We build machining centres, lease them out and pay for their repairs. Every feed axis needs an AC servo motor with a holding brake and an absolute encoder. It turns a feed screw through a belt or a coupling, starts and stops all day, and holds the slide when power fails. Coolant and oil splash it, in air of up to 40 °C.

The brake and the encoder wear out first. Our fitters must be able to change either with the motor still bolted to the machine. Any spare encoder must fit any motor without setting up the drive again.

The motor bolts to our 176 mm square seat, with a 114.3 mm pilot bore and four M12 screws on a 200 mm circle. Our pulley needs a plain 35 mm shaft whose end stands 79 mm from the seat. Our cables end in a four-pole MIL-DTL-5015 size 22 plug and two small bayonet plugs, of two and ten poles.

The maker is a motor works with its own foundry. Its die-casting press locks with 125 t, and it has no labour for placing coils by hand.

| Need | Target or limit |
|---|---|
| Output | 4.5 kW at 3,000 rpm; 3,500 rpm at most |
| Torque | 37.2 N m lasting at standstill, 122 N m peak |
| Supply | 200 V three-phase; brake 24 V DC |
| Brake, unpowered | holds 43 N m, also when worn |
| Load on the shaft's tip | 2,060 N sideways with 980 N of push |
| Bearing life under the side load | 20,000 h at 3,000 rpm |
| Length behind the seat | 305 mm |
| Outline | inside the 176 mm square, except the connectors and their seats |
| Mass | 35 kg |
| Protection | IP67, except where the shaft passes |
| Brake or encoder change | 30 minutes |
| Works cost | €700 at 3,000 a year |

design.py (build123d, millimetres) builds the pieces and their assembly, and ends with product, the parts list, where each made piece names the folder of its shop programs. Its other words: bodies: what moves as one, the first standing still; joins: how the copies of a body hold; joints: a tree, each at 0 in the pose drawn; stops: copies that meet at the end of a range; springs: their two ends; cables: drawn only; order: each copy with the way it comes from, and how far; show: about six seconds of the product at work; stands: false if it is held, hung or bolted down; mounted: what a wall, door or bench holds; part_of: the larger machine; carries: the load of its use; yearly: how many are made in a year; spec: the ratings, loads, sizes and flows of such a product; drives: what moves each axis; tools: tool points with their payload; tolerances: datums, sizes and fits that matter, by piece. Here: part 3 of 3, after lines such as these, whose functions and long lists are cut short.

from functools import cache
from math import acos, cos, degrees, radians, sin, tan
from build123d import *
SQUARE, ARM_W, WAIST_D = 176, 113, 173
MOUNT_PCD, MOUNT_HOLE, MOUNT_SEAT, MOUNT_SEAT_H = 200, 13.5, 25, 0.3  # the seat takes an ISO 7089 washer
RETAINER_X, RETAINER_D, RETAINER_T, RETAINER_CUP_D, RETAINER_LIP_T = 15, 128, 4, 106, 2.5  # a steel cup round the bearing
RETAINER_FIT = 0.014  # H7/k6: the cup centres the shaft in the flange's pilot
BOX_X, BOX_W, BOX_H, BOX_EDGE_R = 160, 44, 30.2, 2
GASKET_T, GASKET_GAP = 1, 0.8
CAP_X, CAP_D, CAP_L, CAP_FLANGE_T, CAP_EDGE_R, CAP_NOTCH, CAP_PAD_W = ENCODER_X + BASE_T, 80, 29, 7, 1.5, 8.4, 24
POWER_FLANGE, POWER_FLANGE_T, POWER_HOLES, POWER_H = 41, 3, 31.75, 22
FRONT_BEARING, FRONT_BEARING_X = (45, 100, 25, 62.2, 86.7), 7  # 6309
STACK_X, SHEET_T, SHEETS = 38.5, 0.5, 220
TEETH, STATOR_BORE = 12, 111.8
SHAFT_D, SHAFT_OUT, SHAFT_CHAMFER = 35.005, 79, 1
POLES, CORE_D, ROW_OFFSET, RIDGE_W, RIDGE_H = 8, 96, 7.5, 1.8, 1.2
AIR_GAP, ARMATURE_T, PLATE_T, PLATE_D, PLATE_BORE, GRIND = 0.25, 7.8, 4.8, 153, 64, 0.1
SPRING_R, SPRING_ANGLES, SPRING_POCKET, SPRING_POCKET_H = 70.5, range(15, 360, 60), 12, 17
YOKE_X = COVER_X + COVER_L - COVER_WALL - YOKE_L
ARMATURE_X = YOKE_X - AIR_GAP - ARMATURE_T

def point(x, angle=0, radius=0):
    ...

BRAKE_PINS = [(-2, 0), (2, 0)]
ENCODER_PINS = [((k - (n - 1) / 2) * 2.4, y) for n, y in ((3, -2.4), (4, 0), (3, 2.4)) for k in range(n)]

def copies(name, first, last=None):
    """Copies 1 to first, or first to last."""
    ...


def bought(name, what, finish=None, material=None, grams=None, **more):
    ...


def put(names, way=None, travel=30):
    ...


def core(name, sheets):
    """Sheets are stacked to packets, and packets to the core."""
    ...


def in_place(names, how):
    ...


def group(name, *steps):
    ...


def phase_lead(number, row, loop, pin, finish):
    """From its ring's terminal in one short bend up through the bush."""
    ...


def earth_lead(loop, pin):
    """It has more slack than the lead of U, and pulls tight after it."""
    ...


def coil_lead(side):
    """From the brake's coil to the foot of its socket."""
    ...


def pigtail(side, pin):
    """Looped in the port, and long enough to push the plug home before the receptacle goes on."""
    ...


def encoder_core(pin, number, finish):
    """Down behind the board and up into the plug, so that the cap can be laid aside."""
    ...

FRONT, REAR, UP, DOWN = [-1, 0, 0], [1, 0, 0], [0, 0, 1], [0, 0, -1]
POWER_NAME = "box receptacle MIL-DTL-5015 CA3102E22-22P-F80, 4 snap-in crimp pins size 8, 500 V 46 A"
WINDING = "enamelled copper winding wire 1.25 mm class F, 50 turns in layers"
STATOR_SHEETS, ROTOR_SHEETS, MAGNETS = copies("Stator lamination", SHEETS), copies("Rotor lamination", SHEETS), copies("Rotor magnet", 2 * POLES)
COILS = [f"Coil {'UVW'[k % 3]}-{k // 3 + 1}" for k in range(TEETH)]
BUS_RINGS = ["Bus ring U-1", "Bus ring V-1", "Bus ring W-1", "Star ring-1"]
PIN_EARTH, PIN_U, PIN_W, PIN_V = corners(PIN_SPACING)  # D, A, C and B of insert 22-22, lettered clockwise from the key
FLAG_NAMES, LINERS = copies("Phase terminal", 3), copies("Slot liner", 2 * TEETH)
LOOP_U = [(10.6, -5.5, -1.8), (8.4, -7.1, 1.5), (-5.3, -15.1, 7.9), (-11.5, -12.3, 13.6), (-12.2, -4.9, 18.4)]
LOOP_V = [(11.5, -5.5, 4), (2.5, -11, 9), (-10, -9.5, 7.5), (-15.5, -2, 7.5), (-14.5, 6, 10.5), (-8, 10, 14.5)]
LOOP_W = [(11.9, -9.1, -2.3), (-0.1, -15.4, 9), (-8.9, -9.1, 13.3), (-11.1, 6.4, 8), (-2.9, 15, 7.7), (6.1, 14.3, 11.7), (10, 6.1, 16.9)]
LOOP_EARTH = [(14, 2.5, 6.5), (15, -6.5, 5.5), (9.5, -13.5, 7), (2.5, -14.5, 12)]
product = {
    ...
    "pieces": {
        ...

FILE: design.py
        **bought("Coil W", WINDING, "copper", "copper", 160),
        **bought("Phase terminal", "insulated flag crimp terminal for 6 mm2, tinned", "tin", "copper", 1.2),
        **bought("Ring potting", "epoxy potting resin, class F", "black plastic", "epoxy", 14),
        **bought("Rotor magnet", "sintered NdFeB arc magnet N42UH 37 x 55 x 7, crowned", "nickel", "neodymium", 86),
        **bought("Magnet wrap", "aramid fabric band 55 x 0.2, wound wet with epoxy", "#d9c56a plastic", "fabric", 5),
        **bought("Front bearing inner ring", "ball bearing 6309-2Z/C3 45 x 100 x 25, polyurea grease", "steel", "bearing steel 100Cr6", 240),
        **bought("Front bearing outer ring", "ball bearing 6309-2Z/C3 45 x 100 x 25, polyurea grease", "steel", "bearing steel 100Cr6", 610),
        **bought("Rear bearing inner ring", "ball bearing 6207-2Z 35 x 72 x 17, polyurea grease", "steel", "bearing steel 100Cr6", 90),
        **bought("Rear bearing outer ring", "ball bearing 6207-2Z 35 x 72 x 17, polyurea grease", "steel", "bearing steel 100Cr6", 200),
        **bought("Encoder bearing inner ring", "BEARING 608"),
        **bought("Encoder bearing outer ring", "BEARING 608"),
        **bought("Bearing circlip", "circlip DIN 471 45 x 1.75", "blackened steel", "spring steel", 7.5, flexible=True),
        **bought("Hub circlip", "circlip DIN 471 28 x 1.5", "blackened steel", "spring steel", 3, flexible=True),
        **bought("Wave washer", "bearing preload wave washer 62 x 71 x 0.8, four waves, free height 4.5, 300 N", "blackened steel", "spring steel", 6, flexible=True),
        **bought("Encoder wave washer", "bearing preload wave washer 16 x 21.7 x 0.25, 30 N", "blackened steel", "spring steel", 0.3, flexible=True),
        **bought("Support washer", "support washer DIN 988 S 16 x 22 x 1.5", "steel", "spring steel", 2),
        **bought("Brake shim", "shim ring DIN 988 5 x 10 x 0.5", "steel", "steel DC01", 0.2),
        **bought("Shaft seal", "radial shaft lip seal 45 x 65 x 7 FKM", "black rubber", "rubber FKM", 18),
        **bought("Hub key", "parallel key DIN 6885 A 8 x 7 x 18", "steel", "steel C45", 7),
        **bought("Brake coil", "self-bonding enamelled copper winding wire 0.53 mm, 650 turns, 24 V 1.4 A", "copper", "copper", 435),
        **bought("Brake potting", "epoxy potting resin, class F", "black plastic", "epoxy", 10),
        **bought("Brake lining", "resin-bonded holding-brake lining 124 x 100 x 1, static friction 0.40 or more", "#5a4a3a plastic", "friction material", 8),
        **bought("Brake socket", "JST PA 2-way socket B02B-PASK, 3 A", "white plastic", "PA6", 0.3),
        **bought("Brake plug", "JST PA 2-way latching plug PAP-02V-S, 3 A", "white plastic", "PA6", 0.1),
        **bought("Code disc", "glass code disc 48 x 12 x 1 with reflective tracks", "chrome", "glass", 4),
        **bought("Turn magnet", "NdFeB disc magnet 6 x 3, magnetised across its diameter", "nickel", "neodymium", 0.6),
        **bought("Board socket", "JST GH 8-way socket SM08B-GHS-TB", "white plastic", "PA6", 0.4),
        **bought("Board plug", "JST GH 8-way latching plug GHR-08V-S", "white plastic", "PA6", 0.2),
        **bought("Housing O-ring", "ORING 155x2", "black rubber", "rubber NBR"),
        **bought("Bearing O-ring", "ORING 72x2", "black rubber", "rubber FKM"),
        **bought("Base O-ring", "ORING 46x1.5", "black rubber", "rubber NBR"),
        **bought("Cap O-ring", "ORING 70x1.5", "black rubber", "rubber NBR"),
        **bought("Power gasket", "flange gasket for shell size 22, NBR", "black rubber", "rubber NBR", 1),
        **bought("Receptacle gasket", "flange gasket for CM10, NBR", "black rubber", "rubber NBR", 0.4),
        **bought("Power receptacle", POWER_NAME, "#55574f paint", "aluminium A380", 26, inside="black paint"),
        **bought("Power insert", POWER_NAME, "black rubber", "rubber CR", 9),
        **bought("Power pin", POWER_NAME, "nickel", "brass C360", 3),
        **bought("Earth terminal", "ring terminal M4 for 6 mm2, tinned", "tin", "copper", 1.5),
        **bought("Brake receptacle", "bayonet receptacle CM10-R2P, 2 pins, 10 A", "nickel", "zinc", 12),
        **bought("Encoder receptacle", "bayonet receptacle CM10-R10P, 10 pins, 3 A", "nickel", "zinc", 12),
        **bought("Washer", "spring lock washer DIN 128 A8 8.1 x 14.8 x 1.6", "zinc steel", "spring steel", 1.5),
        **bought("Brake screw washer", "bonded sealing washer 8.7 x 14 x 1, steel with an NBR lip", "zinc steel", "mild steel S235", 0.6),
        **bought("Earth washer", "serrated lock washer DIN 6798 A 4.3 x 8 x 0.5", "zinc steel", "spring steel", 0.1),
        **bought("Flange screw", "ISO4762 M8x25", "zinc steel"),
        **bought("Bracket screw", "ISO4762 M8x45", "zinc steel"),
        **bought("Cover screw", "ISO4762 M8x80", "zinc steel"),
        **bought("Brake screw", "ISO4762 M8x20", "zinc steel"),
        **bought("Retainer screw", "ISO4762 M4x12", "zinc steel"),
        **bought("Plate screw", "ISO10642 M5x25", "zinc steel"),
        **bought("Box screw", "ISO4762 M5x16", "zinc steel"),
        **bought("Earth screw", "ISO4762 M4x8", "zinc steel"),
        **bought("Power screw", "ISO4762 M3x10", "zinc steel"),
        **bought("Receptacle screw", "ISO4762 M2.5x6", "zinc steel"),
        **bought("Base screw", "ISO4762 M4x16", "zinc steel"),
        **bought("Cap screw", "ISO7045 M3x12", "zinc steel"),
        **bought("Board screw", "ISO7045 M2.5x8", "zinc steel"),
    },
    "bodies": {
        "housing": ["Front flange-1"],
        "rotor": ["Shaft-1", *ROTOR_SHEETS, *MAGNETS, *copies("Magnet wrap", 2), *copies("Balance ring", 2), "Front bearing inner ring-1", "Rear bearing inner ring-1",
                  "Bearing circlip-1", "Hub key-1", "Brake hub-1", "Hub circlip-1", "Brake disc-1", *copies("Brake lining", 2), "Coupling hub-1",
                  "Coupling slider-1", "Encoder spindle-1", *copies("Encoder bearing inner ring", 2), "Code disc-1", "Turn magnet-1"],
        "armature": ["Brake armature-1"],
    },
    # Screws without a lock washer have thread-locking adhesive, which is not listed
    "joins": [
        # Both cores are stacks bonded by the sheets' baking varnish.
        *[[a, b, "glue"] for stack in (STATOR_SHEETS, ROTOR_SHEETS) for a, b in zip(stack, stack[1:])],
        *[[sheet, "Frame-1", "press"] for sheet in STATOR_SHEETS],  # shrunk on
        *[[sheet, "Shaft-1", "glue"] for sheet in ROTOR_SHEETS],
        *[[name, STATOR_SHEETS[0], "glue"] for name in copies("Tooth insulator", TEETH)],
        *[[name, STATOR_SHEETS[-1], "glue"] for name in copies("Tooth insulator", TEETH + 1, 2 * TEETH)],
        *[[coil, name, "glue"] for k, coil in enumerate(COILS) for name in (f"Tooth insulator-{k + 1}", LINERS[k], LINERS[k + TEETH])],
        *[["Ring carrier-1", name, "glue"] for name in copies("Tooth insulator", TEETH + 1, 2 * TEETH) + BUS_RINGS + ["Ring potting-1"]],
        *[[coil, bar, "solder"] for k, coil in enumerate(COILS) for bar in (BUS_RINGS[k % 3], BUS_RINGS[3])],
        *[[name, bar, "solder"] for name, bar in zip(FLAG_NAMES, BUS_RINGS)],
        *[[name, ROTOR_SHEETS[SHEETS // 4 + k // POLES * SHEETS // 2], "glue"] for k, name in enumerate(MAGNETS)],
        *[[f"Magnet wrap-{k // POLES + 1}", name, "glue"] for k, name in enumerate(MAGNETS)],
        *[[name, "Shaft-1", "press"] for name in (*copies("Balance ring", 2), "Front bearing inner ring-1", "Rear bearing inner ring-1")],
        ["Shaft seal-1", "Front flange-1", "press"],
        # A sleeve through the retainer's lip presses the outer ring on to the flange's shoulder while the glue sets.
        ["Front bearing outer ring-1", "Bearing retainer-1", "glue"],
        *[[name, "Brake magnet body-1", "glue"] for name in ("Brake coil-1", "Brake socket-1")],
        ["Brake plug-1", "Brake socket-1", "snap"],
        *[["Brake potting-1", name, "glue"] for name in ("Brake coil-1", "Brake magnet body-1")],
        *[[name, "Brake disc-1", "glue"] for name in copies("Brake lining", 2)],
        ["Coupling hub-1", "Encoder spindle-1", "press"],
        # The encoder's bearings are bonded, so that no press fit distorts their races; the glue sets under the wave washer's preload.
        *[[name, "Encoder spindle-1", "glue"] for name in copies("Encoder bearing inner ring", 2)],
        *[[name, "Encoder base-1", "glue"] for name in copies("Encoder bearing outer ring", 2)],
        ["Code disc-1", "Encoder spindle-1", "glue"],
        ["Turn magnet-1", "Encoder spindle-1", "glue"],
        ["Board socket-1", "Encoder board-1", "solder"],
        ["Board plug-1", "Board socket-1", "snap"],
        ["Lead bush-1", "Rear bracket-1", "press"],
        ["Power insert-1", "Power receptacle-1", "press"],
        *[[name, "Power insert-1", "press"] for name in copies("Power pin", 4)],
    ],
    "joints": [
        {"name": "shaft", "type": "hinge", "on": "housing", "moves": "rotor", "at": point(FRONT_BEARING_X + FRONT_BEARING[2] / 2), "axis": REAR},
        {"name": "brake", "type": "slide", "on": "housing", "moves": "armature", "at": point(ARMATURE_X), "axis": REAR, "range": [0, AIR_GAP]},
    ],
    "stops": [
        {"joint": "brake", "at": 0, "between": ["Brake armature-1", "Brake lining-2"]},
        {"joint": "brake", "at": AIR_GAP, "between": ["Brake armature-1", "Brake magnet body-1"]},
    ],
    "springs": [{"copy": f"Brake spring-{k + 1}", "from": ["housing", point(YOKE_X + SPRING_POCKET_H, a, SPRING_R)],
                 "to": ["armature", point(YOKE_X - AIR_GAP, a, SPRING_R)]} for k, a in enumerate(SPRING_ANGLES)],
    "drives": [
        # With the magnets at 100 C: 1.08 N m per ampere up to the 37.2 N m of stall, and 1.02 at the 122 N m peak, where the teeth saturate.
        # 14.3 N m at 3,000 rpm; from there to 3,500 rpm the drive weakens the field.
        {"joint": "shaft", "by": ["Coil U-1", "Rotor magnet-1"], "rated": 14.3, "peak": 122, "speed": 21000, "brake": True},
    ],
    "tools": [{"on": "Shaft-1", "at": point(-SHAFT_OUT), "payload_kg": 210}],  # the belt pull of 2,060 N that the shaft's tip bears
    "carries": [{"on": ["Shaft-1"], "newtons": 2060}],
    # Rails, all from the drive in the machine's cabinet, which holds the fuses, the overload trip and the brake's surge absorber,
    # and whose stop button cuts the inverter and the brake's 24 V:
    #   200 V three-phase, 35 A at stall, 120 A peak: power pins A, B, C > 10 AWG ETFE leads, 600 V 150 C > flag terminals
    #   > potted bus rings U, V, W > four coils each > star ring.
    #   Earth: power pin D > 10 AWG lead > ring terminal on the rear bracket > bare joint faces of all housings.
    #   24 V DC, 1.4 A, from the drive's brake relay: brake receptacle > 0.35 mm2 pigtail > plug and socket > brake coil.
    #   5 V DC, 0.1 A, and 3.6 V from the drive's battery: encoder receptacle > eight-core harness > encoder board,
    #   which sends angle, turns and temperature back on an RS-422 pair and listens on a second one.
    #   Pins 1 to 8 of its receptacle go to the same pins of J1: 5 V, ground, battery, SD+, SD-, RQ-, RQ+ and shield.
    "cables": [
        phase_lead(0, 0, LOOP_U, PIN_U, "red plastic"),
        phase_lead(1, 1, LOOP_V, PIN_V, "white plastic"),
        phase_lead(2, -1, LOOP_W, PIN_W, "blue plastic"),
        earth_lead(LOOP_EARTH, PIN_EARTH),
        *[coil_lead(side) for side in (-1, 1)],
        *[pigtail(side, pin) for side, pin in zip((-1, 1), BRAKE_PINS)],
        *[encoder_core(pin, k, f"{colour} rubber")
          for k, (pin, colour) in enumerate(zip(ENCODER_PINS[:8], ("red", "black", "orange", "blue", "white", "green", "yellow", "grey")))],
    ],
    "order": [
        *core("stator core", STATOR_SHEETS),
        *core("rotor core", ROTOR_SHEETS),

        group("stator", put("@stator core"), put(LINERS[:TEETH], REAR, 120), put(LINERS[TEETH:], REAR, 120),
              put(copies("Tooth insulator", TEETH), FRONT, 10), put(copies("Tooth insulator", TEETH + 1, 2 * TEETH), REAR, 10), in_place(COILS, "wound"),
              put("Ring carrier-1", REAR, 20), put(BUS_RINGS, REAR, 10), put(FLAG_NAMES, REAR, 10), in_place(["Ring potting-1"], "poured")),
        group("poles", put("@rotor core"), put(MAGNETS[:POLES], FRONT, 60), put(MAGNETS[POLES:], REAR, 60),
              *[in_place([name], "wound") for name in copies("Magnet wrap", 2)]),
        group("front bearing", put("Bearing retainer-1"), put(["Front bearing inner ring-1", "Front bearing outer ring-1"], FRONT, 30)),
        group("flange", put("Front flange-1"), put("@front bearing", REAR, 25), put(copies("Retainer screw", 12), REAR, 30), put("Housing O-ring-1", REAR, 10)),
        # A sleeve through the seal's seat presses on the front bearing's inner ring.
        group("rotor", put("Shaft-1"), put("Balance ring-1", REAR, 190), put("@poles", REAR, 185), put("Balance ring-2", REAR, 75),
              put(["Rear bearing inner ring-1", "Rear bearing outer ring-1"], REAR, 60), put("@flange", FRONT, 120),
              put("Bearing circlip-1", FRONT, 90), put("Shaft seal-1", FRONT, 90)),
        group("bracket", put("Rear bracket-1"), put("Housing O-ring-2", FRONT, 10), put("Housing O-ring-3", REAR, 10), put("Wave washer-1", FRONT, 40),
              put("Bearing O-ring-1", FRONT, 25), put("Lead bush-1", UP, 15), put("Earth terminal-1", UP, 10), put("Earth washer-1", UP, 10), put("Earth screw-1", UP, 15)),
        group("disc", put("Brake disc-1"), put("Brake lining-1", FRONT, 10), put("Brake lining-2", REAR, 10)),
        group("brake", put("Brake magnet body-1"), put("Brake coil-1", FRONT, 20), put("Brake socket-1", FRONT, 10), in_place(["Brake potting-1"], "poured"),
              put(copies("Brake spring", 6), FRONT, 25), put("Brake armature-1", FRONT, 10), put(copies("Brake spacer", 3), FRONT, 20),
              put(copies("Brake shim", 3), FRONT, 10), put("@disc", FRONT, 15), put("Brake plate-1", FRONT, 10), put(copies("Plate screw", 3), FRONT, 30),
              put("Brake cover-1", REAR, 45), put(copies("Brake screw washer", 3), REAR, 10), put(copies("Brake screw", 3), REAR, 30),
              put("Receptacle gasket-1", UP, 10), put("Brake plug-1", UP, 40), put("Brake receptacle-1", UP, 15), put(copies("Receptacle screw", 4), UP, 15)),
        group("board", put("Encoder board-1"), put("Board socket-1", REAR, 10)),
        group("cap", put("Encoder cap-1"), put("Receptacle gasket-2", UP, 10), put("Encoder receptacle-1", UP, 15), put(copies("Receptacle screw", 5, 8), UP, 15)),
        # The finished encoder is turned on a bench by its slot, and stores the slot's angle on the disc as its zero; so any encoder
        # fits any motor. Half a turn of the coupling is two whole electrical periods, and changes nothing.
        group("encoder", put("Encoder base-1"), put(["Encoder bearing inner ring-1", "Encoder bearing outer ring-1"], REAR, 30),
              *[put(name, REAR, 25) for name in ("Support washer-1", "Encoder wave washer-1", "Support washer-2")],
              put(["Encoder bearing inner ring-2", "Encoder bearing outer ring-2"], REAR, 30), put("Encoder spindle-1", REAR, 35), put("Coupling hub-1", FRONT, 15),
              put(["Code disc-1", "Turn magnet-1"], REAR, 10),
              put("@board", REAR, 10), put(copies("Board screw", 3), REAR, 15), put("Board plug-1", DOWN, 20), put("Cap O-ring-1", REAR, 25),
              put("@cap", REAR, 35), put(copies("Cap screw", 4), REAR, 30), put("Base O-ring-1", FRONT, 15)),
        put("Frame-1"),
        put("@stator", REAR, 140),  # it drops in freely, as the frame is then 0.49 wider
        put("@rotor", FRONT, 200),
        put(copies("Washer", 4), FRONT, 15),
        put(copies("Flange screw", 4), FRONT, 40),
        put("@bracket", REAR, 75),
        put(copies("Washer", 5, 6), REAR, 10),
        put(copies("Bracket screw", 2), REAR, 50),
        put("Hub key-1", [0, 1, 0], 10),
        put("Brake hub-1", REAR, 35),
        put("Hub circlip-1", REAR, 15),
        # With 24 V on its receptacle the disc floats: the hub's cone centres it, and the teeth meet once the spigot has entered.
        put("@brake", REAR, 45),
        put(copies("Washer", 7, 10), REAR, 20),
        put(copies("Cover screw", 4), REAR, 95),
        put("Coupling slider-1", REAR, 25),
        # Tongue and slot are set in line by eye; within 12 degrees the slot's mouth turns the spindle home before the O-ring drags.
        put("@encoder", REAR, 25),
        put(copies("Base screw", 4), REAR, 45),
        put("Box gasket-1", UP, 15),
        put("Terminal box-1", UP, 15),
        put(copies("Box screw", 4), UP, 40),
        put("Power gasket-1", UP, 10),
        # The leads' crimped pins have come up through bush and box; they snap into the insert, and the slack coils up under it.
        put(["Power receptacle-1", "Power insert-1", *copies("Power pin", 4)], UP, 20),
        put(copies("Power screw", 4), UP, 35),
    ],
    "show": [
        {"move": {"brake": AIR_GAP}, "seconds": 0.5},
        {"move": {"shaft": 1080}, "seconds": 2.5},
        {"move": {"shaft": 900}, "seconds": 0.8},
        {"move": {"shaft": 0}, "seconds": 1.8},
        {"move": {"brake": 0}, "seconds": 0.5},
    ],
    "tolerances": {
        "Front flange": {"features": [{"at": [RETAINER_CUP_D / 2, 0, (FRONT_BEARING_X + RETAINER_X) / 2], "size": "H7"}]},
        "Bearing retainer": {"features": [{"at": [(RETAINER_CUP_D + RETAINER_FIT) / 2, 0, (FRONT_BEARING_X + RETAINER_X) / 2], "size": "js6"},
                                          {"at": [FRONT_BEARING[1] / 2, 0, RETAINER_X], "size": "H6"}]},
    },
    "spec": {
        "size": [SHAFT_OUT + CAP_X + CAP_L, SQUARE, SQUARE + BOX_H + GASKET_GAP + POWER_H],
        "grams": 31500,
        "volts": 200,
        "watts": 4500,
        "ip": 67,  # with the plugs on, and not where the shaft passes
        "mates": [["Front flange-1", f"PCD {MOUNT_PCD}"]],
        "loads": [{"on": "Shaft-1", "newtons": 2060, "way": DOWN, "at": point(-SHAFT_OUT)},
                  {"on": "Shaft-1", "newtons": 980, "way": REAR, "at": point(-SHAFT_OUT)},
                  {"joint": "shaft", "newton_metres": 122}],
    },
}
